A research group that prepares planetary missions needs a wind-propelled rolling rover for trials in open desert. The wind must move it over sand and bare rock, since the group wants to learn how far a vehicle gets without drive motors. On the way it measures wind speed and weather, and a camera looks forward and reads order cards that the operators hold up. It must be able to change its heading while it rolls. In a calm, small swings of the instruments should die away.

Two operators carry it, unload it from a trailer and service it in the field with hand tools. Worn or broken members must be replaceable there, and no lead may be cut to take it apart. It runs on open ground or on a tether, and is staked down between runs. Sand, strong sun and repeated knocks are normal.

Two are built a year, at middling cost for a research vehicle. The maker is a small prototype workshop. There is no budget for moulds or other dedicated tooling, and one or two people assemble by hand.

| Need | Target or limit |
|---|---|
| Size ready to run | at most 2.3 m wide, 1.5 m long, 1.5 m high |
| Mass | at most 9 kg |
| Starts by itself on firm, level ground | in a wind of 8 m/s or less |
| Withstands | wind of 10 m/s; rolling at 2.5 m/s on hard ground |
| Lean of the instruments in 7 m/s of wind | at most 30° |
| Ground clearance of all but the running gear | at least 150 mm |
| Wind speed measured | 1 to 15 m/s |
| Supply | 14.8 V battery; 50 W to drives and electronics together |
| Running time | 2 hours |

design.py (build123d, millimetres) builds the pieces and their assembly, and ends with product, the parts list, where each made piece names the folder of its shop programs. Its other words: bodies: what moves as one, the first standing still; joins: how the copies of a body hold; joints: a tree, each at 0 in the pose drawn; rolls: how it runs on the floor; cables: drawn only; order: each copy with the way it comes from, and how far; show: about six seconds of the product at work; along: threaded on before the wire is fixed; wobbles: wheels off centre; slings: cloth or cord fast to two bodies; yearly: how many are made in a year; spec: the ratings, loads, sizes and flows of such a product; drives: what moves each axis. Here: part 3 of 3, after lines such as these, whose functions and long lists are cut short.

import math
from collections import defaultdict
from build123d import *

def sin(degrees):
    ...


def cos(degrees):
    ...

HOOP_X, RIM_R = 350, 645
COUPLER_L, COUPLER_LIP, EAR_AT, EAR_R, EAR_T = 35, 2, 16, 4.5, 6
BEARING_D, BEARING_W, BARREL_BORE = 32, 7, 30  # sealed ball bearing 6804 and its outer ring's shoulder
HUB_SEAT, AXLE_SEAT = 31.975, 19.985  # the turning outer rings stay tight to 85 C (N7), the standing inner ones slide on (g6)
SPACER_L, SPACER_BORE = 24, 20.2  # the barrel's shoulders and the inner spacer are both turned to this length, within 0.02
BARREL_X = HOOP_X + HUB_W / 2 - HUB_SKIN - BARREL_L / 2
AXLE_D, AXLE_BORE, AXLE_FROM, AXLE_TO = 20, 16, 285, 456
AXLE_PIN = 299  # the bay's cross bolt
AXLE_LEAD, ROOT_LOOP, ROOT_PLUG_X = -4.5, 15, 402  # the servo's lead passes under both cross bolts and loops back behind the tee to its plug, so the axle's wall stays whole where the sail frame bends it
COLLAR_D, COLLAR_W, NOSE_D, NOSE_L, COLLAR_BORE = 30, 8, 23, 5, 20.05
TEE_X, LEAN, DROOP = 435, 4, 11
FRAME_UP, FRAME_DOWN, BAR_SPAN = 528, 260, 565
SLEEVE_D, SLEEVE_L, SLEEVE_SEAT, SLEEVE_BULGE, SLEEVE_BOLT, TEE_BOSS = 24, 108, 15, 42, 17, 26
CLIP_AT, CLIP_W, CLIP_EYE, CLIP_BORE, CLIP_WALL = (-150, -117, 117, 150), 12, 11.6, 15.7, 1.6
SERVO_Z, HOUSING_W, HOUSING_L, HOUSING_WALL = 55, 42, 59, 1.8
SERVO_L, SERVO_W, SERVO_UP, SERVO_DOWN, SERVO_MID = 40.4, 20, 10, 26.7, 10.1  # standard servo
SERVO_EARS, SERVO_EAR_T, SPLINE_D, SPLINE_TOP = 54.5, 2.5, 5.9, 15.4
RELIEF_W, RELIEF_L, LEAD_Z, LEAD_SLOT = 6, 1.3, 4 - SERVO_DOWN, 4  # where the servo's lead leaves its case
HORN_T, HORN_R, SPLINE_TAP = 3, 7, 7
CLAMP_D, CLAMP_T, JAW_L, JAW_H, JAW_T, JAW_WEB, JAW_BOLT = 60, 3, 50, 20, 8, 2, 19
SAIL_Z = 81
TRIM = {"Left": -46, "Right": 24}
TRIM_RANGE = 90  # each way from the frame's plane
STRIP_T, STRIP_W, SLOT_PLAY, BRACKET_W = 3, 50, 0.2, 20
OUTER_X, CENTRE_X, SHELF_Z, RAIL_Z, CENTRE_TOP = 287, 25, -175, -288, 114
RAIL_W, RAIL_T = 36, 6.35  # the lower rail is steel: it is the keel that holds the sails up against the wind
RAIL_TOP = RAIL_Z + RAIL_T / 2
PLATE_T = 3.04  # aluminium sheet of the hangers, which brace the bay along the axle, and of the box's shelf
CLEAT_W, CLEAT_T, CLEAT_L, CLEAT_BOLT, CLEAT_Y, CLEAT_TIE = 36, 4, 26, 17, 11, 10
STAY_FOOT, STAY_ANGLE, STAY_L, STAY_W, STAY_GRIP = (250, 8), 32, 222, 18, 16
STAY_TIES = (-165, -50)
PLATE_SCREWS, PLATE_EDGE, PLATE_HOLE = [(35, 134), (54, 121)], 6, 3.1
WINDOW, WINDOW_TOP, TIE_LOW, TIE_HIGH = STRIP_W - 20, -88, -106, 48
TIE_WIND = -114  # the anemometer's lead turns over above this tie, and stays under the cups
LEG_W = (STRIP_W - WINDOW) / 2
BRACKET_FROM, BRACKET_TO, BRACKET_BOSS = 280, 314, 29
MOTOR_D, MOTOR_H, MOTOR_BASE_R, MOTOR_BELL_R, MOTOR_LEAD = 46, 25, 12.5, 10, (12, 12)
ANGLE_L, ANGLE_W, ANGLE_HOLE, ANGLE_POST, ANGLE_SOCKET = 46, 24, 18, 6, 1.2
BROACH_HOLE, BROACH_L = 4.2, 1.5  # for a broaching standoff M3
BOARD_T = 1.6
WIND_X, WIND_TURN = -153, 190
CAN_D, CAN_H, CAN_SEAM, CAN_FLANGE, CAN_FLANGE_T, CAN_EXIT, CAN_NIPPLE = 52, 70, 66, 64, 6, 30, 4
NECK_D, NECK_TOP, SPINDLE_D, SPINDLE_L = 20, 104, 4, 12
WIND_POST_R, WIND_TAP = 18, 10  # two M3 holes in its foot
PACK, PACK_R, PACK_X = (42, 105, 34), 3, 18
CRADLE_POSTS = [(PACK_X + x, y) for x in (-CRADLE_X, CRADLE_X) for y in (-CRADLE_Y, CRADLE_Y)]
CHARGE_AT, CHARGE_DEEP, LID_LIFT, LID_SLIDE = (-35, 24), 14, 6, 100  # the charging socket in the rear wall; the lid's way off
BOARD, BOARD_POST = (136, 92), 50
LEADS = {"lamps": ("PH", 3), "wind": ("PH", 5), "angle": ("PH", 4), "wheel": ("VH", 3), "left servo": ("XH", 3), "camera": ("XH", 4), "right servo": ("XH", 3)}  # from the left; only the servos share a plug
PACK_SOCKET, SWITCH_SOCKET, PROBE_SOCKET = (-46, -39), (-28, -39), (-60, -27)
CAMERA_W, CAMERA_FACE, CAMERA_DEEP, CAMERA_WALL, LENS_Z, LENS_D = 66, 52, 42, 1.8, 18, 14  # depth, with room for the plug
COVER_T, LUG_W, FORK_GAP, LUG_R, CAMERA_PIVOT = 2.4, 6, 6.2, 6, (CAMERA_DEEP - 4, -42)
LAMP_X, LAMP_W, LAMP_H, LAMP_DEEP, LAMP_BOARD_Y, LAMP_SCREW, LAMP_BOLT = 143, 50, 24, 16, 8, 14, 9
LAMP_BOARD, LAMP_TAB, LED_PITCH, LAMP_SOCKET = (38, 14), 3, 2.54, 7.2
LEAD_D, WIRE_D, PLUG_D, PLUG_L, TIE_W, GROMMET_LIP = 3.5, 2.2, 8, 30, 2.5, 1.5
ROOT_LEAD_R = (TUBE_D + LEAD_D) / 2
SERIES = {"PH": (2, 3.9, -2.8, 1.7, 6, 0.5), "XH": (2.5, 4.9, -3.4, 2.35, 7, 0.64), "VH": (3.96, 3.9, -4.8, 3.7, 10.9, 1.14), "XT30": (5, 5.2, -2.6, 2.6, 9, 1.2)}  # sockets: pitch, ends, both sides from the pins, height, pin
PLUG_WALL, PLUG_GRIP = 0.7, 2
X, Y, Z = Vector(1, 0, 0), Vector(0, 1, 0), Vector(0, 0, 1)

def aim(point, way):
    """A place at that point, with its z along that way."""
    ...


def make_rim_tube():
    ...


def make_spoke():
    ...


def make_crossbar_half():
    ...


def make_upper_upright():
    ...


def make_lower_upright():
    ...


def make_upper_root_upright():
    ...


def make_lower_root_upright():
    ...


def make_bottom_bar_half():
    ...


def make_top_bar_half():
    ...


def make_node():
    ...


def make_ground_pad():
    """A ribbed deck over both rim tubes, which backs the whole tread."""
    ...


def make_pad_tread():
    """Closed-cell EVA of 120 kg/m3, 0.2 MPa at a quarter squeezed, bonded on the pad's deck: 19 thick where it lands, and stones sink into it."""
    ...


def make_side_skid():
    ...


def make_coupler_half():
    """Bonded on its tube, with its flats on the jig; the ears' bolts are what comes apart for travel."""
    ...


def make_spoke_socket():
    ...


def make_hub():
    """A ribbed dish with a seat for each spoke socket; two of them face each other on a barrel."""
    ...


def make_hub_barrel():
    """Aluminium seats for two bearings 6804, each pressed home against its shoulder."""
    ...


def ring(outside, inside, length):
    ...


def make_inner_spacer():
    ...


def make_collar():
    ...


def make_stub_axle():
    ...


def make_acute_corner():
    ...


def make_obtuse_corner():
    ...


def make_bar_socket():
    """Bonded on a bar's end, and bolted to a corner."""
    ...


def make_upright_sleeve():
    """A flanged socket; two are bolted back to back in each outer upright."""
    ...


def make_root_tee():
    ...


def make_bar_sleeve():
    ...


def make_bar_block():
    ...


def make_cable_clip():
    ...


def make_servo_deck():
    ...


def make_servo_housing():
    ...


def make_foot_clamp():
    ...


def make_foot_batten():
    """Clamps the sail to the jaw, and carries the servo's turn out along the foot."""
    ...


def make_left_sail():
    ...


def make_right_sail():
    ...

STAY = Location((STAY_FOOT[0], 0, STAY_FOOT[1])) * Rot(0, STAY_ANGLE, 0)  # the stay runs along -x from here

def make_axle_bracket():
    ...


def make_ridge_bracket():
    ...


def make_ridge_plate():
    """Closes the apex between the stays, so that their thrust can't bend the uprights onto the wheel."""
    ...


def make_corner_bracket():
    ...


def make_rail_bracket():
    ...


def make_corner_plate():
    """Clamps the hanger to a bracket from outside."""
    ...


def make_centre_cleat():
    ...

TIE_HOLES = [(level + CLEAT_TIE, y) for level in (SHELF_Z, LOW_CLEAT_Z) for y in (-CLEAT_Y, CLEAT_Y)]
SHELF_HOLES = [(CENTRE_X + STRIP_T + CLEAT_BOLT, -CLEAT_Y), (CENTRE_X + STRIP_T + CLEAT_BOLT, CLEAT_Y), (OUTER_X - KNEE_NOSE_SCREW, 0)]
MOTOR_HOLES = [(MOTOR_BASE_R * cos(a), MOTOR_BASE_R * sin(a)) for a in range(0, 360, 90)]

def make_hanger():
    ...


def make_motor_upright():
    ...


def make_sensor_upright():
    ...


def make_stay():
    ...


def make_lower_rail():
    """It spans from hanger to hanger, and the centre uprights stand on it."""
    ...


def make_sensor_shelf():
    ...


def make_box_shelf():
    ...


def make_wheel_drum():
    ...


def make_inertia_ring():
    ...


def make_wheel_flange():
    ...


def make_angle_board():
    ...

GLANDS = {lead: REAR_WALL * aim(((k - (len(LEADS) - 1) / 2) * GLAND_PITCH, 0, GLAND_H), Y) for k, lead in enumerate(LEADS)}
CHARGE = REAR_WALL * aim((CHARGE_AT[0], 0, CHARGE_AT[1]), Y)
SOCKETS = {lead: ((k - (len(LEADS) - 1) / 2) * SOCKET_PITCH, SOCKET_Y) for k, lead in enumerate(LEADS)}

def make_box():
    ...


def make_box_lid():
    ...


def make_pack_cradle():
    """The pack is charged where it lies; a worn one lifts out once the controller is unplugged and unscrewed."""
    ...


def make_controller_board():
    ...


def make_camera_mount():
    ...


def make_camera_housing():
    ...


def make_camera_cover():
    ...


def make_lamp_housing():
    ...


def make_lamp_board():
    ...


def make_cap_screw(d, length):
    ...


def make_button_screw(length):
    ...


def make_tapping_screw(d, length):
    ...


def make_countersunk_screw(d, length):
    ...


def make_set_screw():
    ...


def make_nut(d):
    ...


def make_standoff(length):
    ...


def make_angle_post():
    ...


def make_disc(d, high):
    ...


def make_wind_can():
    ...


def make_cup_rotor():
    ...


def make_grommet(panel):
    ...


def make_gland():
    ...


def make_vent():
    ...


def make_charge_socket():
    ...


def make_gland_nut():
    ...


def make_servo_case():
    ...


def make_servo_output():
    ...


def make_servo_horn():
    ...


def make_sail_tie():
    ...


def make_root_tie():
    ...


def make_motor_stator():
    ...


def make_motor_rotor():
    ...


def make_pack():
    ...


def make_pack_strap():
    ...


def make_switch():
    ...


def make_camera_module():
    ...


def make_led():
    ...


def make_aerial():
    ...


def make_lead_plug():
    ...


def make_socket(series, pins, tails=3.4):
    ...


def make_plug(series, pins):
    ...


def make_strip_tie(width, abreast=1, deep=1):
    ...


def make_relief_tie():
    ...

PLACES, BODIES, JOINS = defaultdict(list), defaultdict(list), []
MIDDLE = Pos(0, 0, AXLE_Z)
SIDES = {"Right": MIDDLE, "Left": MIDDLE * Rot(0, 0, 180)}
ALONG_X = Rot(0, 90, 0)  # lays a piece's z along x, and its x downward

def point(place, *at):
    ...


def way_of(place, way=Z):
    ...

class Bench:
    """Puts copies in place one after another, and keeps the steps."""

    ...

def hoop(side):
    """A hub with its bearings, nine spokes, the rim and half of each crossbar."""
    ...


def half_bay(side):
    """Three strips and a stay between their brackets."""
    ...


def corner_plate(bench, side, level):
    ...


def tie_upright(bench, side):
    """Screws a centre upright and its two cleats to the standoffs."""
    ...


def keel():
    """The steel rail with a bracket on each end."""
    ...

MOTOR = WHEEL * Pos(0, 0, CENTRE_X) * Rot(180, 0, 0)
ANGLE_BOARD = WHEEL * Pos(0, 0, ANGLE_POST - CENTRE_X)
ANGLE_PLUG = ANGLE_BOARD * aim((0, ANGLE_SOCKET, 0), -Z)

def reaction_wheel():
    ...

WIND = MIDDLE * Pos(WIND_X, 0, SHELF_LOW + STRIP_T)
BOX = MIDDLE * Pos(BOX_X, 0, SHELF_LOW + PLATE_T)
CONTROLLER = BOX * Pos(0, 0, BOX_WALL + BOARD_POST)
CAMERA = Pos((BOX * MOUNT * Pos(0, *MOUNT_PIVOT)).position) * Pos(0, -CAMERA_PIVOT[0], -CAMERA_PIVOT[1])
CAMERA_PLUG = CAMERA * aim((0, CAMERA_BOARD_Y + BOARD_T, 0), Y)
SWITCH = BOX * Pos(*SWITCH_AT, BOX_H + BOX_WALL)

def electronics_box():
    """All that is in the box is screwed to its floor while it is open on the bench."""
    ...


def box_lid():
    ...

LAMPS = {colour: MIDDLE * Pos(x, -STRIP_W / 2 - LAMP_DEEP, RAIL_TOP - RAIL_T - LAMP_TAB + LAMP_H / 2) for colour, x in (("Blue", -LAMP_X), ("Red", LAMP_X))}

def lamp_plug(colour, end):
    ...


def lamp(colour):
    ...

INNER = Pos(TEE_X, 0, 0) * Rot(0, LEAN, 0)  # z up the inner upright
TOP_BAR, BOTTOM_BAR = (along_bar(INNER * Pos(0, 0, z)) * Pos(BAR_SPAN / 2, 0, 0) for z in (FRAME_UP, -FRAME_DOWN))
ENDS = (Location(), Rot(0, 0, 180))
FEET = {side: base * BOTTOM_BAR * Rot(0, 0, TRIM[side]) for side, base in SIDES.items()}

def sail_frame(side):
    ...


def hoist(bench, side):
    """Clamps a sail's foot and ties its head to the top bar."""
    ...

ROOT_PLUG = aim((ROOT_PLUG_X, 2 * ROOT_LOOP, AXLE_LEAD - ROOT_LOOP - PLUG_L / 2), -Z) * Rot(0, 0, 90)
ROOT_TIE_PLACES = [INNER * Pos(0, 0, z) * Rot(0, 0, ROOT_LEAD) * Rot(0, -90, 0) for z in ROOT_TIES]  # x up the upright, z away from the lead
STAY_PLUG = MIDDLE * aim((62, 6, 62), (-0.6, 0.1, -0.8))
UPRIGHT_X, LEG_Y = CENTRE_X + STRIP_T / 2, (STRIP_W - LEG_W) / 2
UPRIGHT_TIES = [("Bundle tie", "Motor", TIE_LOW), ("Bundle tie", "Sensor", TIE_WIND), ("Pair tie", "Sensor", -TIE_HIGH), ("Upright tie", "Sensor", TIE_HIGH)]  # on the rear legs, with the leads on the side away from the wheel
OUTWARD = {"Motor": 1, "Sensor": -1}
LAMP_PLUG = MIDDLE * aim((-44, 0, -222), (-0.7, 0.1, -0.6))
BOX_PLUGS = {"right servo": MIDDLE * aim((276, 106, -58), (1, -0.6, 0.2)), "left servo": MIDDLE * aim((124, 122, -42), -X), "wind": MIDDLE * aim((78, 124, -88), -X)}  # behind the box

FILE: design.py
def rover():
    bench = half_bay("Right")
    bench.take("reaction wheel", reaction_wheel(), [-1, 0, 0], 60)
    bench.screws("Screw M3x6", [MOTOR * aim((x, y, -STRIP_T), -Z) for x, y in MOTOR_HOLES])
    bench.steps.append({"put": [bench.name("Wheel plug", STAY_PLUG)], "from": [0, 1, 0], "travel": 100})  # the motor's half came through the upright with it
    for z, y in TIE_HOLES:
        bench.put("Standoff", MIDDLE * aim((CENTRE_X, y, z), -X))
    tie_upright(bench, "Right")
    left = half_bay("Left")
    sensor = Bench("bay")
    encoder = sensor.put("Angle board", ANGLE_BOARD)
    JOINS.append([sensor.put("Angle socket", ANGLE_PLUG, travel=15), encoder, "solder"])
    for x in (-ANGLE_HOLE, ANGLE_HOLE):
        JOINS.append([sensor.put("Angle post", ANGLE_BOARD * Pos(x, 0, 0), -Z, 10), "Angle board-1", "press"])
    left.take("angle sensor", sensor, [1, 0, 0], 20)
    left.screws("Screw M3x10", [ANGLE_BOARD * aim((x, 0, -ANGLE_POST - STRIP_T), -Z) for x in (-ANGLE_HOLE, ANGLE_HOLE)])
    left.put("Plug PH 4", ANGLE_PLUG, travel=10)
    bench.take("left half of the bay", left, [-1, 0, 0], 60)
    tie_upright(bench, "Left")
    bench.take("keel", keel(), [0, 0, -1], 60)
    for side, base in SIDES.items():
        corner_plate(bench, side, RAIL_Z)
        bench.bolts(3, 16, [base * aim((x, y, RAIL_TOP - RAIL_T), -Z) for x, y in SHELF_HOLES[:2]], RAIL_T + CLEAT_T)
    plate = MIDDLE * Location(Plane.XZ.offset(-BRACKET_W / 2 - STRIP_T))
    bench.put("Ridge plate", plate, -Z)
    bench.screws("Tapping screw 2.9x13", [plate * aim((end * x, z, 0), -Z) for x, z in PLATE_SCREWS for end in (-1, 1)])
    bench.unit([("Wind can", "bay"), ("Cup rotor", "cups")], WIND, -Y, 200)
    PLACES["Cup rotor"][-1] = WIND * Rot(0, 0, WIND_TURN)
    bench.screws("Screw M3x12", [WIND * aim((0, y, -STRIP_T), -Z) for y in (-WIND_POST_R, WIND_POST_R)])
    bench.take("electronics box", electronics_box(), path=[[0, 0, 4], [0, -200, 0]])
    bench.screws("Tapping screw 2.9x13", [BOX * aim((x, y, -PLATE_T), -Z) for x, y in CRADLE_POSTS])
    bench.take("lid", box_lid(), path=[[0, 0, LID_LIFT], [0, LID_SLIDE, 0], [0, 0, 40]])  # it comes off the same way in the finished rover
    for piece, place in zip(("Lead plug", "Lead plug", "Wind plug", "Lamp plug"), (*BOX_PLUGS.values(), LAMP_PLUG)):
        bench.steps.append({"put": [bench.name(piece, place)], "from": [0, 1, 0], "travel": 100})
    for colour, place in LAMPS.items():
        bench.take(f"{colour.lower()} lamp", lamp(colour), [0, -1, 0], 50)
        bench.bolts(3, 16, [place * aim((x, LAMP_DEEP + STRIP_W / 2, -LAMP_H / 2), -Z) for x in (-LAMP_BOLT, LAMP_BOLT)], LAMP_TAB + RAIL_T)
    for side, base in SIDES.items():
        bench.put("Stub axle", base * Pos(AXLE_FROM, 0, 0) * ALONG_X)
        bench.bolts(4, 35, [base * aim((AXLE_PIN, -BRACKET_BOSS / 2, 0), -Y)], BRACKET_BOSS)
        for way in (-1, 1):  # the inner collar, then the hoop, then the outer collar
            collar = base * Pos(BARREL_X + way * (SPACER_L / 2 + BEARING_W), 0, 0) * Rot(0, 90 * way, 0) * Rot(0, 0, 90 * way)
            if way > 0:
                wheel, ears = hoop(side)
                bench.take(f"{side.lower()} hoop", wheel, way_of(base, X), 140)
            bench.put("Collar", collar, Z * way, 140)
            bench.put("Set screw", collar * aim((AXLE_SEAT / 2 + 6, 0, NOSE_L + COLLAR_W / 2), X), travel=8)
    bench.bolts(3, 18, ears, 2 * EAR_T, "cage", before=X * -60)
    for side, base in SIDES.items():
        bench.take(f"{side.lower()} sail frame", sail_frame(side), way_of(base, X), 60)
        bench.bolts(4, 45, [base * aim((TEE_X, 2 - SLEEVE_BULGE / 2, 0), -Y)], SLEEVE_BULGE - 4)
        hoist(bench, side)
    ties = []
    for k, base in enumerate(SIDES.values(), 1):
        for at in STAY_TIES:
            ties.append(bench.name("Stay tie", base * STAY * Pos(at, 0, 0) * (ENDS[k - 1])))
            JOINS.append([ties[-1], f"Stay-{k}", "tie"])
        for place in ROOT_TIE_PLACES:
            ties.append(bench.name("Root tie", base * place))
            JOINS.append([ties[-1], f"Lower root upright-{k}", "tie"])
    for piece, strip_name, z in UPRIGHT_TIES:
        end = OUTWARD[strip_name]
        ties.append(bench.name(piece, MIDDLE * Location(Plane((end * UPRIGHT_X, LEG_Y, z), x_dir=Z * end, z_dir=X * -end))))
        JOINS.append([ties[-1], f"{strip_name} upright-1", "tie"])
    bench.steps.append({"put": ties, "in_place": "tied"})
    for base in SIDES.values():
        bench.put("Lead plug", base * ROOT_PLUG, X, 700)  # two halves, each moulded on its lead
    return bench.steps


ORDER = rover()


def copies(piece, shape):
    return [place * shape for place in PLACES[piece]]


if __name__ == "__main__":
    assembly = Compound(children=[
        *copies("Hub", make_hub()),  # Hub
        *copies("Hub barrel", make_hub_barrel()),  # Hub barrel
        *copies("Inner spacer", make_inner_spacer()),  # Inner spacer
        *copies("Hub bearing outer ring", ring(BEARING_D, 24.3, BEARING_W)),  # Hub bearing outer ring
        *copies("Hub bearing inner ring", ring(23.8, AXLE_D, BEARING_W)),  # Hub bearing inner ring
        *copies("Stub axle", make_stub_axle()),  # Stub axle
        *copies("Collar", make_collar()),  # Collar
        *copies("Spoke socket", make_spoke_socket()),  # Spoke socket
        *copies("Spoke", make_spoke()),  # Spoke
        *copies("Node", make_node()),  # Node
        *copies("Rim tube", make_rim_tube()),  # Rim tube
        *copies("Side skid", make_side_skid()),  # Side skid
        *copies("Ground pad", make_ground_pad()),  # Ground pad
        *copies("Pad tread", make_pad_tread()),  # Pad tread
        *copies("Crossbar half", make_crossbar_half()),  # Crossbar half
        *copies("Orange coupler half", make_coupler_half()),  # Orange coupler half
        *copies("Black coupler half", make_coupler_half()),  # Black coupler half
        *copies("Root tee", make_root_tee()),  # Root tee
        *copies("Upright sleeve", make_upright_sleeve()),  # Upright sleeve
        *copies("Upper upright", make_upper_upright()),  # Upper upright
        *copies("Lower upright", make_lower_upright()),  # Lower upright
        *copies("Upper root upright", make_upper_root_upright()),  # Upper root upright
        *copies("Lower root upright", make_lower_root_upright()),  # Lower root upright
        *copies("Acute corner", make_acute_corner()),  # Acute corner
        *copies("Obtuse corner", make_obtuse_corner()),  # Obtuse corner
        *copies("Bar socket", make_bar_socket()),  # Bar socket
        *copies("Top bar half", make_top_bar_half()),  # Top bar half
        *copies("Bottom bar half", make_bottom_bar_half()),  # Bottom bar half
        *copies("Orange bar sleeve", make_bar_sleeve()),  # Orange bar sleeve
        *copies("Dark bar sleeve", make_bar_sleeve()),  # Dark bar sleeve
        *copies("Bar block", make_bar_block()),  # Bar block
        *copies("Cable clip", make_cable_clip()),  # Cable clip
        *copies("Servo deck", make_servo_deck()),  # Servo deck
        *copies("Servo housing", make_servo_housing()),  # Servo housing
        *copies("Servo case", make_servo_case()),  # Servo case
        *copies("Servo output", make_servo_output()),  # Servo output
        *copies("Servo horn", make_servo_horn()),  # Servo horn
        *copies("Foot clamp", make_foot_clamp()),  # Foot clamp
        *copies("Foot batten", make_foot_batten()),  # Foot batten
        *copies("Left sail", make_left_sail()),  # Left sail
        *copies("Right sail", make_right_sail()),  # Right sail
        *copies("Sail tie", make_sail_tie()),  # Sail tie
        *copies("Axle bracket", make_axle_bracket()),  # Axle bracket
        *copies("Ridge bracket", make_ridge_bracket()),  # Ridge bracket
        *copies("Ridge plate", make_ridge_plate()),  # Ridge plate
        *copies("Corner bracket", make_corner_bracket()),  # Corner bracket
        *copies("Rail bracket", make_rail_bracket()),  # Rail bracket
        *copies("Corner plate", make_corner_plate()),  # Corner plate
        *copies("Centre cleat", make_centre_cleat()),  # Centre cleat
        *copies("Hanger", make_hanger()),  # Hanger
        *copies("Motor upright", make_motor_upright()),  # Motor upright
        *copies("Sensor upright", make_sensor_upright()),  # Sensor upright
        *copies("Stay", make_stay()),  # Stay
        *copies("Lower rail", make_lower_rail()),  # Lower rail
        *copies("Sensor shelf", make_sensor_shelf()),  # Sensor shelf
        *copies("Box shelf", make_box_shelf()),  # Box shelf
        *copies("Wheel drum", make_wheel_drum()),  # Wheel drum
        *copies("Inertia ring", make_inertia_ring()),  # Inertia ring
        *copies("Wheel flange", make_wheel_flange()),  # Wheel flange
        *copies("Wheel motor stator", make_motor_stator()),  # Wheel motor stator
        *copies("Wheel motor rotor", make_motor_rotor()),  # Wheel motor rotor
        *copies("Wheel magnet", make_disc(6, 2.5)),  # Wheel magnet
        *copies("Angle board", make_angle_board()),  # Angle board
        *copies("Angle post", make_angle_post()),  # Angle post
        *copies("Wind can", make_wind_can()),  # Wind can
        *copies("Cup rotor", make_cup_rotor()),  # Cup rotor
        *copies("Box", make_box()),  # Box
        *copies("Box lid", make_box_lid()),  # Box lid
        *copies("Gland", make_gland()),  # Gland
        *copies("Vent", make_vent()),  # Vent
        *copies("Charge socket", make_charge_socket()),  # Charge socket
        *copies("Gland nut", make_gland_nut()),  # Gland nut
        *copies("Main switch", make_switch()),  # Main switch
        *copies("Battery", make_pack()),  # Battery
        *copies("Pack cradle", make_pack_cradle()),  # Pack cradle
        *copies("Pack strap", make_pack_strap()),  # Pack strap
        *copies("Controller board", make_controller_board()),  # Controller board
        *copies("Aerial", make_aerial()),  # Aerial
        *copies("Standoff", make_standoff(BOARD_POST)),  # Standoff
        *copies("Camera mount", make_camera_mount()),  # Camera mount
        *copies("Camera housing", make_camera_housing()),  # Camera housing
        *copies("Camera cover", make_camera_cover()),  # Camera cover
        *copies("Camera module", make_camera_module()),  # Camera module
        *copies("Camera grommet", make_grommet(COVER_T)),  # Camera grommet
        *copies("Blue lamp housing", make_lamp_housing()),  # Blue lamp housing
        *copies("Red lamp housing", make_lamp_housing()),  # Red lamp housing
        *copies("Lamp board", make_lamp_board()),  # Lamp board
        *copies("Blue LED", make_led()),  # Blue LED
        *copies("Red LED", make_led()),  # Red LED
        *copies("Lead plug", make_lead_plug()),  # Lead plug
        *copies("Wheel plug", make_lead_plug()),  # Wheel plug
        *copies("Wind plug", make_lead_plug()),  # Wind plug
        *copies("Lamp plug", make_lead_plug()),  # Lamp plug
        *copies("Socket PH 3", make_socket("PH", 3)),  # Socket PH 3
        *copies("Socket PH 4", make_socket("PH", 4)),  # Socket PH 4
        *copies("Angle socket", make_socket("PH", 4, tails=0)),  # Angle socket
        *copies("Socket PH 5", make_socket("PH", 5)),  # Socket PH 5
        *copies("Socket XH 2", make_socket("XH", 2)),  # Socket XH 2
        *copies("Socket XH 3", make_socket("XH", 3)),  # Socket XH 3
        *copies("Socket XH 4", make_socket("XH", 4)),  # Socket XH 4
        *copies("Socket VH 2", make_socket("VH", 2)),  # Socket VH 2
        *copies("Socket VH 3", make_socket("VH", 3)),  # Socket VH 3
        *copies("Socket XT30 2", make_socket("XT30", 2)),  # Socket XT30 2
        *copies("Plug PH 3", make_plug("PH", 3)),  # Plug PH 3
        *copies("Plug PH 4", make_plug("PH", 4)),  # Plug PH 4
        *copies("Plug PH 5", make_plug("PH", 5)),  # Plug PH 5
        *copies("Plug XH 2", make_plug("XH", 2)),  # Plug XH 2
        *copies("Plug XH 3", make_plug("XH", 3)),  # Plug XH 3
        *copies("Plug XH 4", make_plug("XH", 4)),  # Plug XH 4
        *copies("Plug VH 2", make_plug("VH", 2)),  # Plug VH 2
        *copies("Plug VH 3", make_plug("VH", 3)),  # Plug VH 3
        *copies("Plug XT30 2", make_plug("XT30", 2)),  # Plug XT30 2
        *copies("Stay tie", make_strip_tie(STAY_W)),  # Stay tie
        *copies("Root tie", make_root_tie()),  # Root tie
        *copies("Upright tie", make_strip_tie(LEG_W)),  # Upright tie
        *copies("Pair tie", make_strip_tie(LEG_W, 2)),  # Pair tie
        *copies("Bundle tie", make_strip_tie(LEG_W, 2, 2)),  # Bundle tie
        *copies("Relief tie", make_relief_tie()),  # Relief tie
        *copies("Screw M3x6", make_cap_screw(3, 6)),  # Screw M3x6
        *copies("Screw M3x10", make_cap_screw(3, 10)),  # Screw M3x10
        *copies("Screw M3x12", make_cap_screw(3, 12)),  # Screw M3x12
        *copies("Screw M3x16", make_cap_screw(3, 16)),  # Screw M3x16
        *copies("Screw M3x18", make_cap_screw(3, 18)),  # Screw M3x18
        *copies("Screw M3x20", make_cap_screw(3, 20)),  # Screw M3x20
        *copies("Screw M3x25", make_cap_screw(3, 25)),  # Screw M3x25
        *copies("Screw M3x30", make_cap_screw(3, 30)),  # Screw M3x30
        *copies("Screw M3x50", make_cap_screw(3, 50)),  # Screw M3x50
        *copies("Screw M4x20", make_cap_screw(4, 20)),  # Screw M4x20
        *copies("Screw M4x35", make_cap_screw(4, 35)),  # Screw M4x35
        *copies("Screw M4x45", make_cap_screw(4, 45)),  # Screw M4x45
        *copies("Button screw M3x6", make_button_screw(6)),  # Button screw M3x6
        *copies("Button screw M3x8", make_button_screw(8)),  # Button screw M3x8
        *copies("Button screw M3x18", make_button_screw(18)),  # Button screw M3x18
        *copies("Tapping screw 2.2x6.5", make_tapping_screw(2.2, 6.5)),  # Tapping screw 2.2x6.5
        *copies("Tapping screw 2.9x9.5", make_tapping_screw(2.9, 9.5)),  # Tapping screw 2.9x9.5
        *copies("Tapping screw 2.9x13", make_tapping_screw(2.9, 13)),  # Tapping screw 2.9x13
        *copies("Tapping screw 2.9x16", make_tapping_screw(2.9, 16)),  # Tapping screw 2.9x16
        *copies("Countersunk screw 3x16", make_countersunk_screw(3, 16)),  # Countersunk screw 3x16
        *copies("Set screw", make_set_screw()),  # Set screw
        *copies("Lock nut M3", make_nut(3)),  # Lock nut M3
        *copies("Lock nut M4", make_nut(4)),  # Lock nut M4
    ])


def made(material, finish, *names, **more):
    return {name: {"folder": name.lower().replace(" ", "_"), "material": material, "finish": finish, **more} for name in names}


def coloured(folder, finishes):
    return {name: {"folder": folder, "material": "ASA", "finish": finish} for name, finish in finishes.items()}


def bought(name, material, finish, grams, threads=(), **more):
    return {"bought": name, "material": material, "finish": finish, "grams": grams, **({"threads": list(threads)} if threads else {}), **more}


def thread(start, end, at=(0, 0), d=3, pitch=0.5, male=False):
    return {"male": male, "d": d, "pitch": pitch, "from": [*at, start], "to": [*at, end]}


ORANGE, RED, YELLOW, BLACK = "#e2501c plastic", "#9c2224 plastic", "#dba323 plastic", "#18191b plastic"
SERVO = "splash-proof digital servo 40 x 20, 270 deg, steel gears 300:1, steel output in two ball bearings, 6 V 2.3 A, 2 N m"
GIMBAL = "brushless gimbal motor 4010, 11 ohm, 14.8 V 1.3 A, 0.12 N m, 1500 rpm"
ANEMOMETER = "sealed three-cup anemometer on ball bearings, calibrated 0.5 to 32 m/s, 5 V 10 mA, open-collector output, 0.0875 m/s a hertz"
INLINE = "sealed inline plug and socket, 8 mm, keyed, {} pins, 3 A, moulded on their leads"
TIE = "cable tie 2.5 x 100, UV-stable nylon, 80 N"
TUB = "clear food storage box 3.8 l with snap lid, drilled"
STANDARDS = {"Screw": "ISO4762", "Button screw": "ISO7380", "Tapping screw": "TAPPING", "Lock nut": "ISO10511",
             "Countersunk screw": "WOOD"}
# Screws and studs that run in tapped metal carry a nylon patch; liquid thread locker would craze the acrylic.
PIECES = {
    **made("PVC", "#f1efe8 plastic", "Rim tube", "Crossbar half", "Lower upright"),
    **made("aluminium 6061-T6", "#f1efe8 paint", "Spoke", "Lower root upright", "Top bar half", "Bottom bar half"),
    **made("aluminium 6063-T6", "black anodised", "Upper upright"),
    **made("aluminium 6061-T6", "black anodised", "Upper root upright", "Inertia ring"),
    **made("aluminium 6061-T6", "red anodised", "Stub axle", "Collar"),
    **made("aluminium 6061-T6", "aluminium", "Hub barrel", "Inner spacer", "Foot batten", "Hanger", "Box shelf"),
    **made("ASA", ORANGE, "Hub", "Spoke socket", "Wheel drum", "Wheel flange"),
    **made("ASA", RED, "Axle bracket", "Ridge bracket", "Corner bracket", "Rail bracket", "Corner plate", "Centre cleat"),
    **made("ASA", YELLOW, "Root tee", "Upright sleeve", "Acute corner", "Obtuse corner"),
    **made("ASA", BLACK, "Node", "Bar socket", "Bar block", "Servo housing", "Foot clamp", "Camera mount", "Pack cradle"),
    **made("ASA", "#3d3f3e plastic", "Ground pad"),
    **made("foam", "#3d3f3e rubber", "Pad tread"),
    **made("ASA", "#a9abab plastic", "Side skid", "Camera housing", "Camera cover"),
    **coloured("coupler_half", {"Orange coupler half": ORANGE, "Black coupler half": BLACK}),
    **coloured("bar_sleeve", {"Orange bar sleeve": ORANGE, "Dark bar sleeve": BLACK}),
    **coloured("lamp_housing", {"Blue lamp housing": "#17355c plastic", "Red lamp housing": "#5c1a22 plastic"}),
    **made("mild steel S235", "black paint", "Lower rail"),
    **made("acrylic", "clear", "Motor upright", "Sensor upright", "Sensor shelf", "Ridge plate"),
    **made("acrylic", "#2b3038 plastic", "Stay", "Servo deck"),
    **made("ASA", BLACK, "Cable clip", flexible=True),
    **made("PP", "#5b9431 plastic", "Left sail", "Right sail", flexible=True),
    **made("FR4", "green", "Controller board", "Angle board", "Lamp board"),
    **{name: {"bought": f"{STANDARDS[kind]} {size}", "finish": "stainless steel"} for name in PLACES for kind, _, size in [name.rpartition(" ")] if kind in STANDARDS},
    "Set screw": {"bought": "ISO4026 M4x6", "finish": "stainless steel"},
    **{f"Hub bearing {name} ring": {"bought": "BEARING 6804-2RS", "material": "steel", "finish": "steel"} for name in ("outer", "inner")},  # a rubber seal on each face keeps the sand out
    "Wheel magnet": bought("diametrically magnetised neodymium disc magnet 6 x 2.5, N35H, for on-axis angle sensors", "neodymium", "chrome", 0.5),
    "Servo case": bought(SERVO, "pa6, glass-filled", "black plastic", 58.8),
    "Servo output": bought(SERVO, "steel", "steel", 1.2, [thread(SPLINE_TOP, SPLINE_TOP - SPLINE_TAP)]),
    "Servo horn": bought("round servo horn, 25 teeth, four M3 on 14", "aluminium", "black anodised", 2.8, [thread(HORN_T, 0, (HORN_R * cos(a), HORN_R * sin(a))) for a in range(0, 360, 90)]),
    **{name: bought(TIE, "pa66", "natural white nylon", 0.3, flexible=True) for name in ("Sail tie", "Root tie", "Upright tie", "Pair tie", "Bundle tie")},
    **{name: bought(TIE, "pa66", "black nylon", 0.3, flexible=True) for name in ("Stay tie", "Relief tie")},
    **{name: bought(INLINE.format(pins), "PVC", "black plastic", 3) for name, pins in (("Lead plug", 3), ("Wheel plug", 4), ("Wind plug", 5), ("Lamp plug", 6))},
    **{name: bought(f"keyed connector JST {size} pins, board socket and crimp plug", "pa66", "white plastic", 0.4) for name in PLACES for kind, _, size in [name.partition(" ")] if kind in ("Socket", "Plug")},
    **{f"{kind} XT30 2": bought("keyed connector XT30, 2 pins, 15 A, board socket and plug", "pa66", "yellow plastic", 1) for kind in ("Socket", "Plug")},
    "Angle socket": bought("keyed connector JST PH 4 pins, surface-mount socket", "pa66", "white plastic", 0.4),
    "Wheel motor stator": bought(GIMBAL, "copper on silicon steel", "copper", 62, [thread(0, 5, at) for at in MOTOR_HOLES]),
    "Wheel motor rotor": bought(GIMBAL, "aluminium and steel", "black anodised", 48, [thread(MOTOR_H, MOTOR_H - 5, (MOTOR_BELL_R * cos(a), MOTOR_BELL_R * sin(a))) for a in range(45, 360, 90)]),
    "Angle post": bought("knurled broaching standoff for circuit boards, M3 x 6, tapped through", "stainless steel", "stainless steel", 0.9, [thread(-ANGLE_POST, BROACH_L)]),
    "Standoff": bought("hexagon standoff M3 x 50, female-female, aluminium", "aluminium", "aluminium", 3.2, [thread(0, 8), thread(BOARD_POST, BOARD_POST - 8)]),
    "Wind can": bought(ANEMOMETER, "PC", "black plastic", 86, [thread(0, WIND_TAP, (0, y)) for y in (-WIND_POST_R, WIND_POST_R)]),
    "Cup rotor": bought(ANEMOMETER, "PC", "black plastic", 26),
    "Camera grommet": bought("rubber grommet for a 6 mm hole, 2.4 mm panel", "rubber", "black rubber", 0.3, flexible=True),
    "Box": bought(TUB, "PP", "clear", 130),
    "Box lid": bought(TUB, "PP", "clear", 42),
    "Gland": bought("nylon cable gland M12x1.5 with reducing seal, for 2.5 to 4.5 mm", "pa6", "light grey", 3.9, [thread(0, -8, d=12, pitch=1.5, male=True)]),
    "Vent": bought("nylon vent plug M12x1.5 with dust screen", "pa6", "light grey", 1.2, [thread(0, -8, d=12, pitch=1.5, male=True)]),
    "Charge socket": bought("sealed DC panel socket 5.5 x 2.1, M12x1.5, 24 V 5 A, with dust cap", "pa6", "black plastic", 5, [thread(0, -8, d=12, pitch=1.5, male=True)]),
    "Gland nut": bought("nylon counter nut M12x1.5", "pa6", "light grey", 1, [thread(0, 5, d=12, pitch=1.5)]),
    "Main switch": bought("round rocker switch, hole 20, on-off, 10 A 250 V", "pa6", "black plastic", 5.7),
    "Battery": bought("lithium polymer battery pack 4S 14.8 V 2650 mAh, with balancing protection board, charging lead and thermistor", "lithium cells", "light grey plastic", 270),
    "Pack strap": bought("hook-and-loop strap 20 x 250", "pa66", "light grey nylon", 3, flexible=True),
    "Camera module": bought("machine vision colour camera module with M12 lens, 5 V 0.8 W", "FR4 and glass", "black plastic", 19),
    "Aerial": bought("quarter-wave wire aerial for 915 MHz, sleeved, with solder pin", "copper", "white plastic", 0.5),
    "Blue LED": {"bought": "LED 5", "finish": "#5ab4ff plastic"},
    "Red LED": {"bought": "LED 5", "finish": "#ff5a5a plastic"},
}


def cable(*stations, d=LEAD_D, finish="black rubber"):
    """Through places, along their z, and freely through points that are measured from the axle's middle."""
    points = [(at if isinstance(at, Location) else MIDDLE * Pos(at)).position for at in stations]
    ways = [way_of(at) if isinstance(at, Location) else (points[k + 1] - points[k]).normalized() + (points[k] - points[k - 1]).normalized() for k, at in enumerate(stations)]
    return {"d": d, "finish": finish, "through": [["bay", point(Pos(at), 0, 0, 0), way_of(Location(), Vector(way).normalized())] for at, way in zip(points, ways)]}


def backward(stations):
    return [at * Rot(180, 0, 0) if isinstance(at, Location) else at for at in reversed(stations)]


def leaving(plug, series):
    return plug * Pos(0, 0, SERIES[series][4] + PLUG_GRIP)


def entering(plug, series):
    return leaving(plug, series) * Rot(180, 0, 0)


def socket(at, across=0):
    return CONTROLLER * Pos(at[0] + across, at[1], BOARD_T)


def out_of_box(lead):
    return [leaving(socket(SOCKETS[lead]), LEADS[lead][0]), BOX * GLANDS[lead] * Pos(0, 0, -9), BOX * GLANDS[lead] * Pos(0, 0, 22)]


def into(plug):
    return [plug * Pos(0, 0, -PLUG_L / 2), plug]


def out_of(plug):
    return [plug, plug * Pos(0, 0, PLUG_L / 2)]


def under_stay(side):
    return [SIDES[side] * STAY * aim((at, 0, -(STRIP_T + LEAD_D) / 2), X) for at in STAY_TIES]


def on_leg(name, z, way, side=0, layer=0):
    """A lead's place in a tie on an upright's rear leg."""
    return MIDDLE * aim((OUTWARD[name] * (CENTRE_X + STRIP_T + (layer + 0.5) * LEAD_D), LEG_Y + side * LEAD_D / 2, z), way)


def under_wheel(side, layer, depth):
    """From the tie on one upright, taut round behind both, to the tie on the other: 50 and more under the wheel."""
    behind = [MIDDLE * aim((end * (UPRIGHT_X + layer * LEAD_D), STRIP_W / 2 + 2 * LEAD_D, depth + 6), (-1, end * 0.5, -end * 0.6)) for end in (1, -1)]
    return [on_leg("Motor", TIE_LOW, -Z, side, layer), *behind, on_leg("Sensor", TIE_WIND, Z, side, layer)]


def through_axle(side):
    """Into the bracket's pocket, under both cross bolts, out of the axle's open end, and back behind the tee to the plug at the sail's root."""
    way = [aim((STAY_FOOT[0] + 14, 13, -2), (0.25, -1, 0)), aim((BRACKET_FROM, 0, -3), X), *[aim((x, 0, AXLE_LEAD), X) for x in (AXLE_PIN, AXLE_TO)]]
    loop = [aim((AXLE_TO + ROOT_LOOP, ROOT_LOOP, AXLE_LEAD), Y), *[aim((x, 2 * ROOT_LOOP, AXLE_LEAD), -X) for x in (AXLE_TO, ROOT_PLUG_X + ROOT_LOOP)]]
    return [SIDES[side] * at for at in (*way, *loop, *into(ROOT_PLUG))]


def servo_lead(side, slack):
    """Down the inner upright by its ties, under the bottom bar by its clips, and round a spare loop, 200 clear of the ground, to the servo."""
    base, under = SIDES[side], lambda at: SIDES[side] * BOTTOM_BAR * aim((at, 0, -CLIP_EYE), X)
    frame = [*[place * aim((0, 0, -ROOT_LEAD_R), -X) for place in ROOT_TIE_PLACES], INNER * aim((-8, 22, 20 - FRAME_DOWN), (0.3, 0.3, -1)), BOTTOM_BAR * aim((48 - BAR_SPAN / 2, 27, -16), X)]
    case = [BOTTOM_BAR * aim((0, y, SERVO_Z + LEAD_Z), Y) for y in (SERVO_MID - HOUSING_L / 2 - 1, SERVO_MID - SERVO_L / 2 - RELIEF_L)]
    return cable(*[base * at for at in (*out_of(ROOT_PLUG), *frame)], *[under(at) for at in CLIP_AT[:2]], *slack(under), *[base * at for at in case])

def right_slack(under):
    return [under(-27) * Pos(10, -4, 0), MIDDLE * aim((692, 12, -358), -Z), (713, 8, -410), (765, 2, -431), (817, -6, -410), (836, -16, -372), (812, -24, -335), (760, -40, -296), (716, -40, -283)]


def left_slack(under):
    return [under(-27) * Pos(10, -4, 0), MIDDLE * aim((-692, -12, -358), -Z), (-713, -8, -410), (-765, -2, -431), (-817, 6, -410), (-836, 16, -372), (-812, 24, -335), (-760, 40, -296), (-716, 40, -283)]


SWITCH_SLACK = [(10, -30, 88, X), (62, -30, 102, Z), (10, -38, 116, -X), (-52, -40, 112, -X)]  # a loop of 200 spare lets the lid be laid aside

# Supply: pack 14.8 V, 2650 mAh, 20 A; an XT30 plug takes it to the controller, where a 10 A fuse and then the main switch on the lid feed all rails; a diode blows the fuse if it is reversed.
# The pack is charged with the box shut, 16.8 V and 2 A at the socket in the rear wall, through its own balancing protection board.
# The main switch cuts every drive. A run is ended from outside, by radio or by card, and by a lost link or a low pack: the wheel's driver goes off, and the servos hold both sails at full trim until the inertial sensor feels no more steps.
# That spills 60% of the sails' push and is no brake: the wind rolls the bare cage too, so it runs on open ground, or on a tether once it has eyes for one, and is staked down between runs.
# Resistors hold the servos' rail and the wheel's driver off through a reset or brown-out, and each logic lead that leaves the box has a resettable fuse.
#   14.8 V, 1.5 A: three-phase driver DRV8313 (2.5 A peak) - "wheel" lead, 3 cores of 0.34 mm2 - reaction wheel motor, held to 1 A by the controller
#   6 V, 5 A: converter TPS54560 - "left servo" and "right servo" leads, 3 cores of 0.34 mm2, through the hollow axles - trim servos, 2.3 A each at stall, with their own drivers and potentiometers
#   5 V, 3 A: converter TPS5430 - 180 MHz module with its memory card, 0.2 A; "camera" lead, fused 0.25 A, serial, 0.16 A; "wind" lead, fused 0.1 A, 10 mA, pulses to a counter input; "lamps" lead, fused 0.1 A, 3 cores, switched by two transistors, to the blue lamp, 11 mA, and on to the red, 17 mA
#   3.3 V, 0.2 A: regulator AMS1117 - radio, inertial and weather sensors on the controller; "angle" lead, fused 0.05 A, magnetic encoder, I2C; the pack's thermistor, analogue input
# Leads that cross the bay go under the reaction wheel, tied on the outer face of both uprights; their free spans keep 17 from it next to a tie, and more beyond.
# Every lead parts outside the box, and passes round the lid's ends, which leaves the lid free to slide back; crimped contacts go through the glands before they are pushed into their plugs.
CABLES = [
    cable(*out_of_box("right servo"), *into(BOX_PLUGS["right servo"])),
    cable(*out_of(BOX_PLUGS["right servo"]), (300, 76, -38), (290, 52, -8), (268, 34, -2), *through_axle("Right")),
    servo_lead("Right", right_slack),
    cable(*out_of_box("left servo"), *into(BOX_PLUGS["left servo"])),
    cable(*out_of(BOX_PLUGS["left servo"]), (66, 110, -46), (54, 82, -58), (48, 48, -74), (38, 27, -88), *under_wheel(1, 1, -148), (-32, 24, -80), on_leg("Sensor", -TIE_HIGH, Z, 1), on_leg("Sensor", TIE_HIGH, Z), (-46, 16, 76),
          (-78, 6, 90), *under_stay("Left"), (-226, -14, 16), (-248, -27, 2), *through_axle("Left")),
    servo_lead("Left", left_slack),
    cable(*out_of_box("wheel"), (186, 128, -80), (284, 128, -76), (312, 90, -40), (298, 58, 6), (252, 34, 6), (226, 9, 13), *backward(under_stay("Right")), (86, 2, 88), *into(STAY_PLUG)),
    cable(*out_of(STAY_PLUG), (46, 11, 28), *[MIDDLE * aim((x, MOTOR_LEAD[1], MOTOR_LEAD[0]), -X) for x in (CENTRE_X + STRIP_T, CENTRE_X)]),
    cable(*out_of_box("camera"), (230, 118, -68), (286, 117, -66), (304, 82, -34), (290, 60, 0), (236, 44, 2), (176, 0, 6), CAMERA * aim((0, CAMERA_DEEP + 8, 0), -Y), entering(CAMERA_PLUG, "PH")),
    cable(*out_of_box("angle"), (114, 120, -68), (66, 114, -60), (50, 84, -72), (42, 52, -80), (34, 29, -90), *under_wheel(1, 0, -142), (-30, 19, -76), on_leg("Sensor", -TIE_HIGH, Z, -1), (-44, 10, -28), MIDDLE * aim((-54, 2, -13), Z), entering(ANGLE_PLUG, "PH") * Pos(0, 0, -14), entering(ANGLE_PLUG, "PH")),
    cable(*out_of_box("wind"), *into(BOX_PLUGS["wind"])),
    cable(*out_of(BOX_PLUGS["wind"]), (44, 106, -92), (46, 60, -90), (48, 28, -78), (39, 17, -86), *under_wheel(-1, 1, -158), MIDDLE * aim((-47, 17, -101), -X), (-70, 11, -116), (-96, 3, -137), WIND * aim((CAN_D / 2 + CAN_NIPPLE, 0, CAN_EXIT), -X)),
    cable(*out_of_box("lamps"), (64, 108, -70), (46, 88, -62), (46, 50, -60), (43, 22, -64), (33, 16, -80), on_leg("Motor", TIE_LOW, -Z, -1), (30, 9, -126), (19, 0, -141), (2, 0, -165), (-14, -2, -194), *into(LAMP_PLUG)),
    cable(*out_of(LAMP_PLUG), (-90, 10, -260), (-120, 6, -277), entering(lamp_plug("Blue", 1), "PH")),
    cable(leaving(lamp_plug("Blue", -1), "PH"), (-163, 16, -274), (-182, 38, -305), (-178, 38, -334), (-152, 42, -334), (-148, 46, -308), (-168, 50, -300), (-188, 52, -318), (-170, 54, -342), (-120, 46, -322),
          (-64, 38, -299), (-10, 36, -328), (50, 38, -296), (118, 24, -277), entering(lamp_plug("Red", 1), "PH")),
    *[cable(BOX * aim((PACK_X - PACK[0] / 2, -46, z), -X), *[BOX * aim((PACK_SOCKET[0] + x, -55, h), Z) for h in (45, 66)], entering(socket(PACK_SOCKET, x), "XT30"), d=WIRE_D, finish=colour)
      for x, z, colour in ((-2.5, 14, "red rubber"), (2.5, 20, "black rubber"))],
    *[cable(BOX * aim((PACK_X - PACK[0] / 2, 28, z), -X), BOX * CHARGE * Pos(0, y, -CHARGE_DEEP), d=WIRE_D, finish=colour) for y, z, colour in ((-2, 20, "red rubber"), (2, 26, "black rubber"))],
    *[cable(leaving(socket(SWITCH_SOCKET, 2 * k), "VH"), *[BOX * aim((x, y + 3 * k, z), way) for x, y, z, way in SWITCH_SLACK], SWITCH * Pos(0, 3.5 * k, -22), d=WIRE_D, finish="red rubber") for k in (-1, 1)],
    cable(BOX * aim((PACK_X - PACK[0] / 2, PROBE_SOCKET[1] + 6, 12), -X), *[BOX * aim((-78, PROBE_SOCKET[1], h), Z) for h in (40, 62)], entering(socket(PROBE_SOCKET), "XH"), d=1.5, finish="white rubber"),
]

product = {
    "name": "Wind-propelled rolling rover",
    "yearly": 2,
    "pieces": PIECES,
    "bodies": {name: BODIES[name] for name in ("bay", "cage", "left foot", "right foot", "wheel", "cups")},  # the bay doesn't stand still: it swings on the axle and leans with the wind
    "joins": JOINS,
    "joints": [
        {"name": "cage roll", "type": "hinge", "on": "bay", "moves": "cage", "at": point(MIDDLE, 0, 0, 0), "axis": [1, 0, 0]},
        *[{"name": f"{side.lower()} trim", "type": "hinge", "on": "bay", "moves": f"{side.lower()} foot", "at": point(base * BOTTOM_BAR, 0, 0, SERVO_Z + SERVO_UP), "axis": way_of(base * BOTTOM_BAR),
           "range": [-TRIM_RANGE - TRIM[side], TRIM_RANGE - TRIM[side]]} for side, base in SIDES.items()],
        {"name": "reaction wheel", "type": "hinge", "on": "bay", "moves": "wheel", "at": point(MIDDLE, 0, 0, 0), "axis": [1, 0, 0]},
        {"name": "anemometer", "type": "hinge", "on": "bay", "moves": "cups", "at": point(WIND, 0, 0, NECK_TOP), "axis": [0, 0, 1]},
    ],
    "slings": [[f"{side} sail-1", "bay", f"{side.lower()} foot"] for side in SIDES],  # a sail is a thin sheet that twists between head and foot
    "drives": [
        *[{"joint": f"{side.lower()} trim", "by": [f"Servo case-{k}", f"Servo output-{k}"], "rated": 0.67, "peak": 2, "speed": 375} for k, side in enumerate(SIDES, 1)],
        {"joint": "reaction wheel", "by": ["Wheel motor stator-1", "Wheel motor rotor-1"], "rated": 0.05, "peak": 0.09, "speed": 7200},  # it only takes small swings out of the bay in a calm; the keel bears the wind and its gusts; 3.4 W in the winding at the steady rating
    ],
    "rolls": {"along": [0, -1, 0], "wheels": [["cage roll", *[copy for copy in BODIES["cage"] if copy.startswith("Pad tread")]]], "wobbles": True},  # centred, but nine-sided: the axle rises 37 at each step
    "cables": CABLES,
    "order": ORDER,
    "show": [
        {"light": True, "move": {"anemometer": 720, "left trim": -TRIM["Left"], "right trim": -TRIM["Right"]}, "seconds": 1.2, "steady": True},
        {"move": {"roll": 1400, "anemometer": 2160, "reaction wheel": -1440}, "seconds": 2, "steady": True},
        {"move": {"roll": 2500, "anemometer": 3240, "reaction wheel": 0, "left trim": 45 - TRIM["Left"], "right trim": -45 - TRIM["Right"]}, "seconds": 1.5, "steady": True},
        {"move": {"roll": 3400, "anemometer": 4320, "reaction wheel": 720, "left trim": 0, "right trim": 0}, "seconds": 1.3, "steady": True},
    ],
    "spec": {
        "size": [2073, 1325, 1307], "grams": 8050, "volts": 14.8, "watts": 50,
        "loads": [  # a wind of 10 m/s: half of a sail's push of 20 N, and the pull of 14 N in its belly, at head and foot
            *[{"on": f"{colour} bar sleeve-1", "newtons": 17, "way": [0, -0.58, -0.81], "at": point(SIDES[side] * TOP_BAR, 0, 0, 0)} for side, colour in (("Right", "Dark"), ("Left", "Orange"))],
            *[{"on": f"Foot clamp-{k}", "newtons": 17, "way": [0, -0.58, 0.81], "at": point(FEET[side], 0, 0, SAIL_Z + JAW_H / 2)} for k, side in enumerate(SIDES, 1)],
            *[{"on": f"Hub barrel-{k}", "newtons": 430, "way": [0, 0, -1], "at": point(base, HOOP_X, 0, 0)} for k, base in enumerate(SIDES.values(), 1)],  # and a landing at the 2.5 m/s that it gives
        ],
    },
}
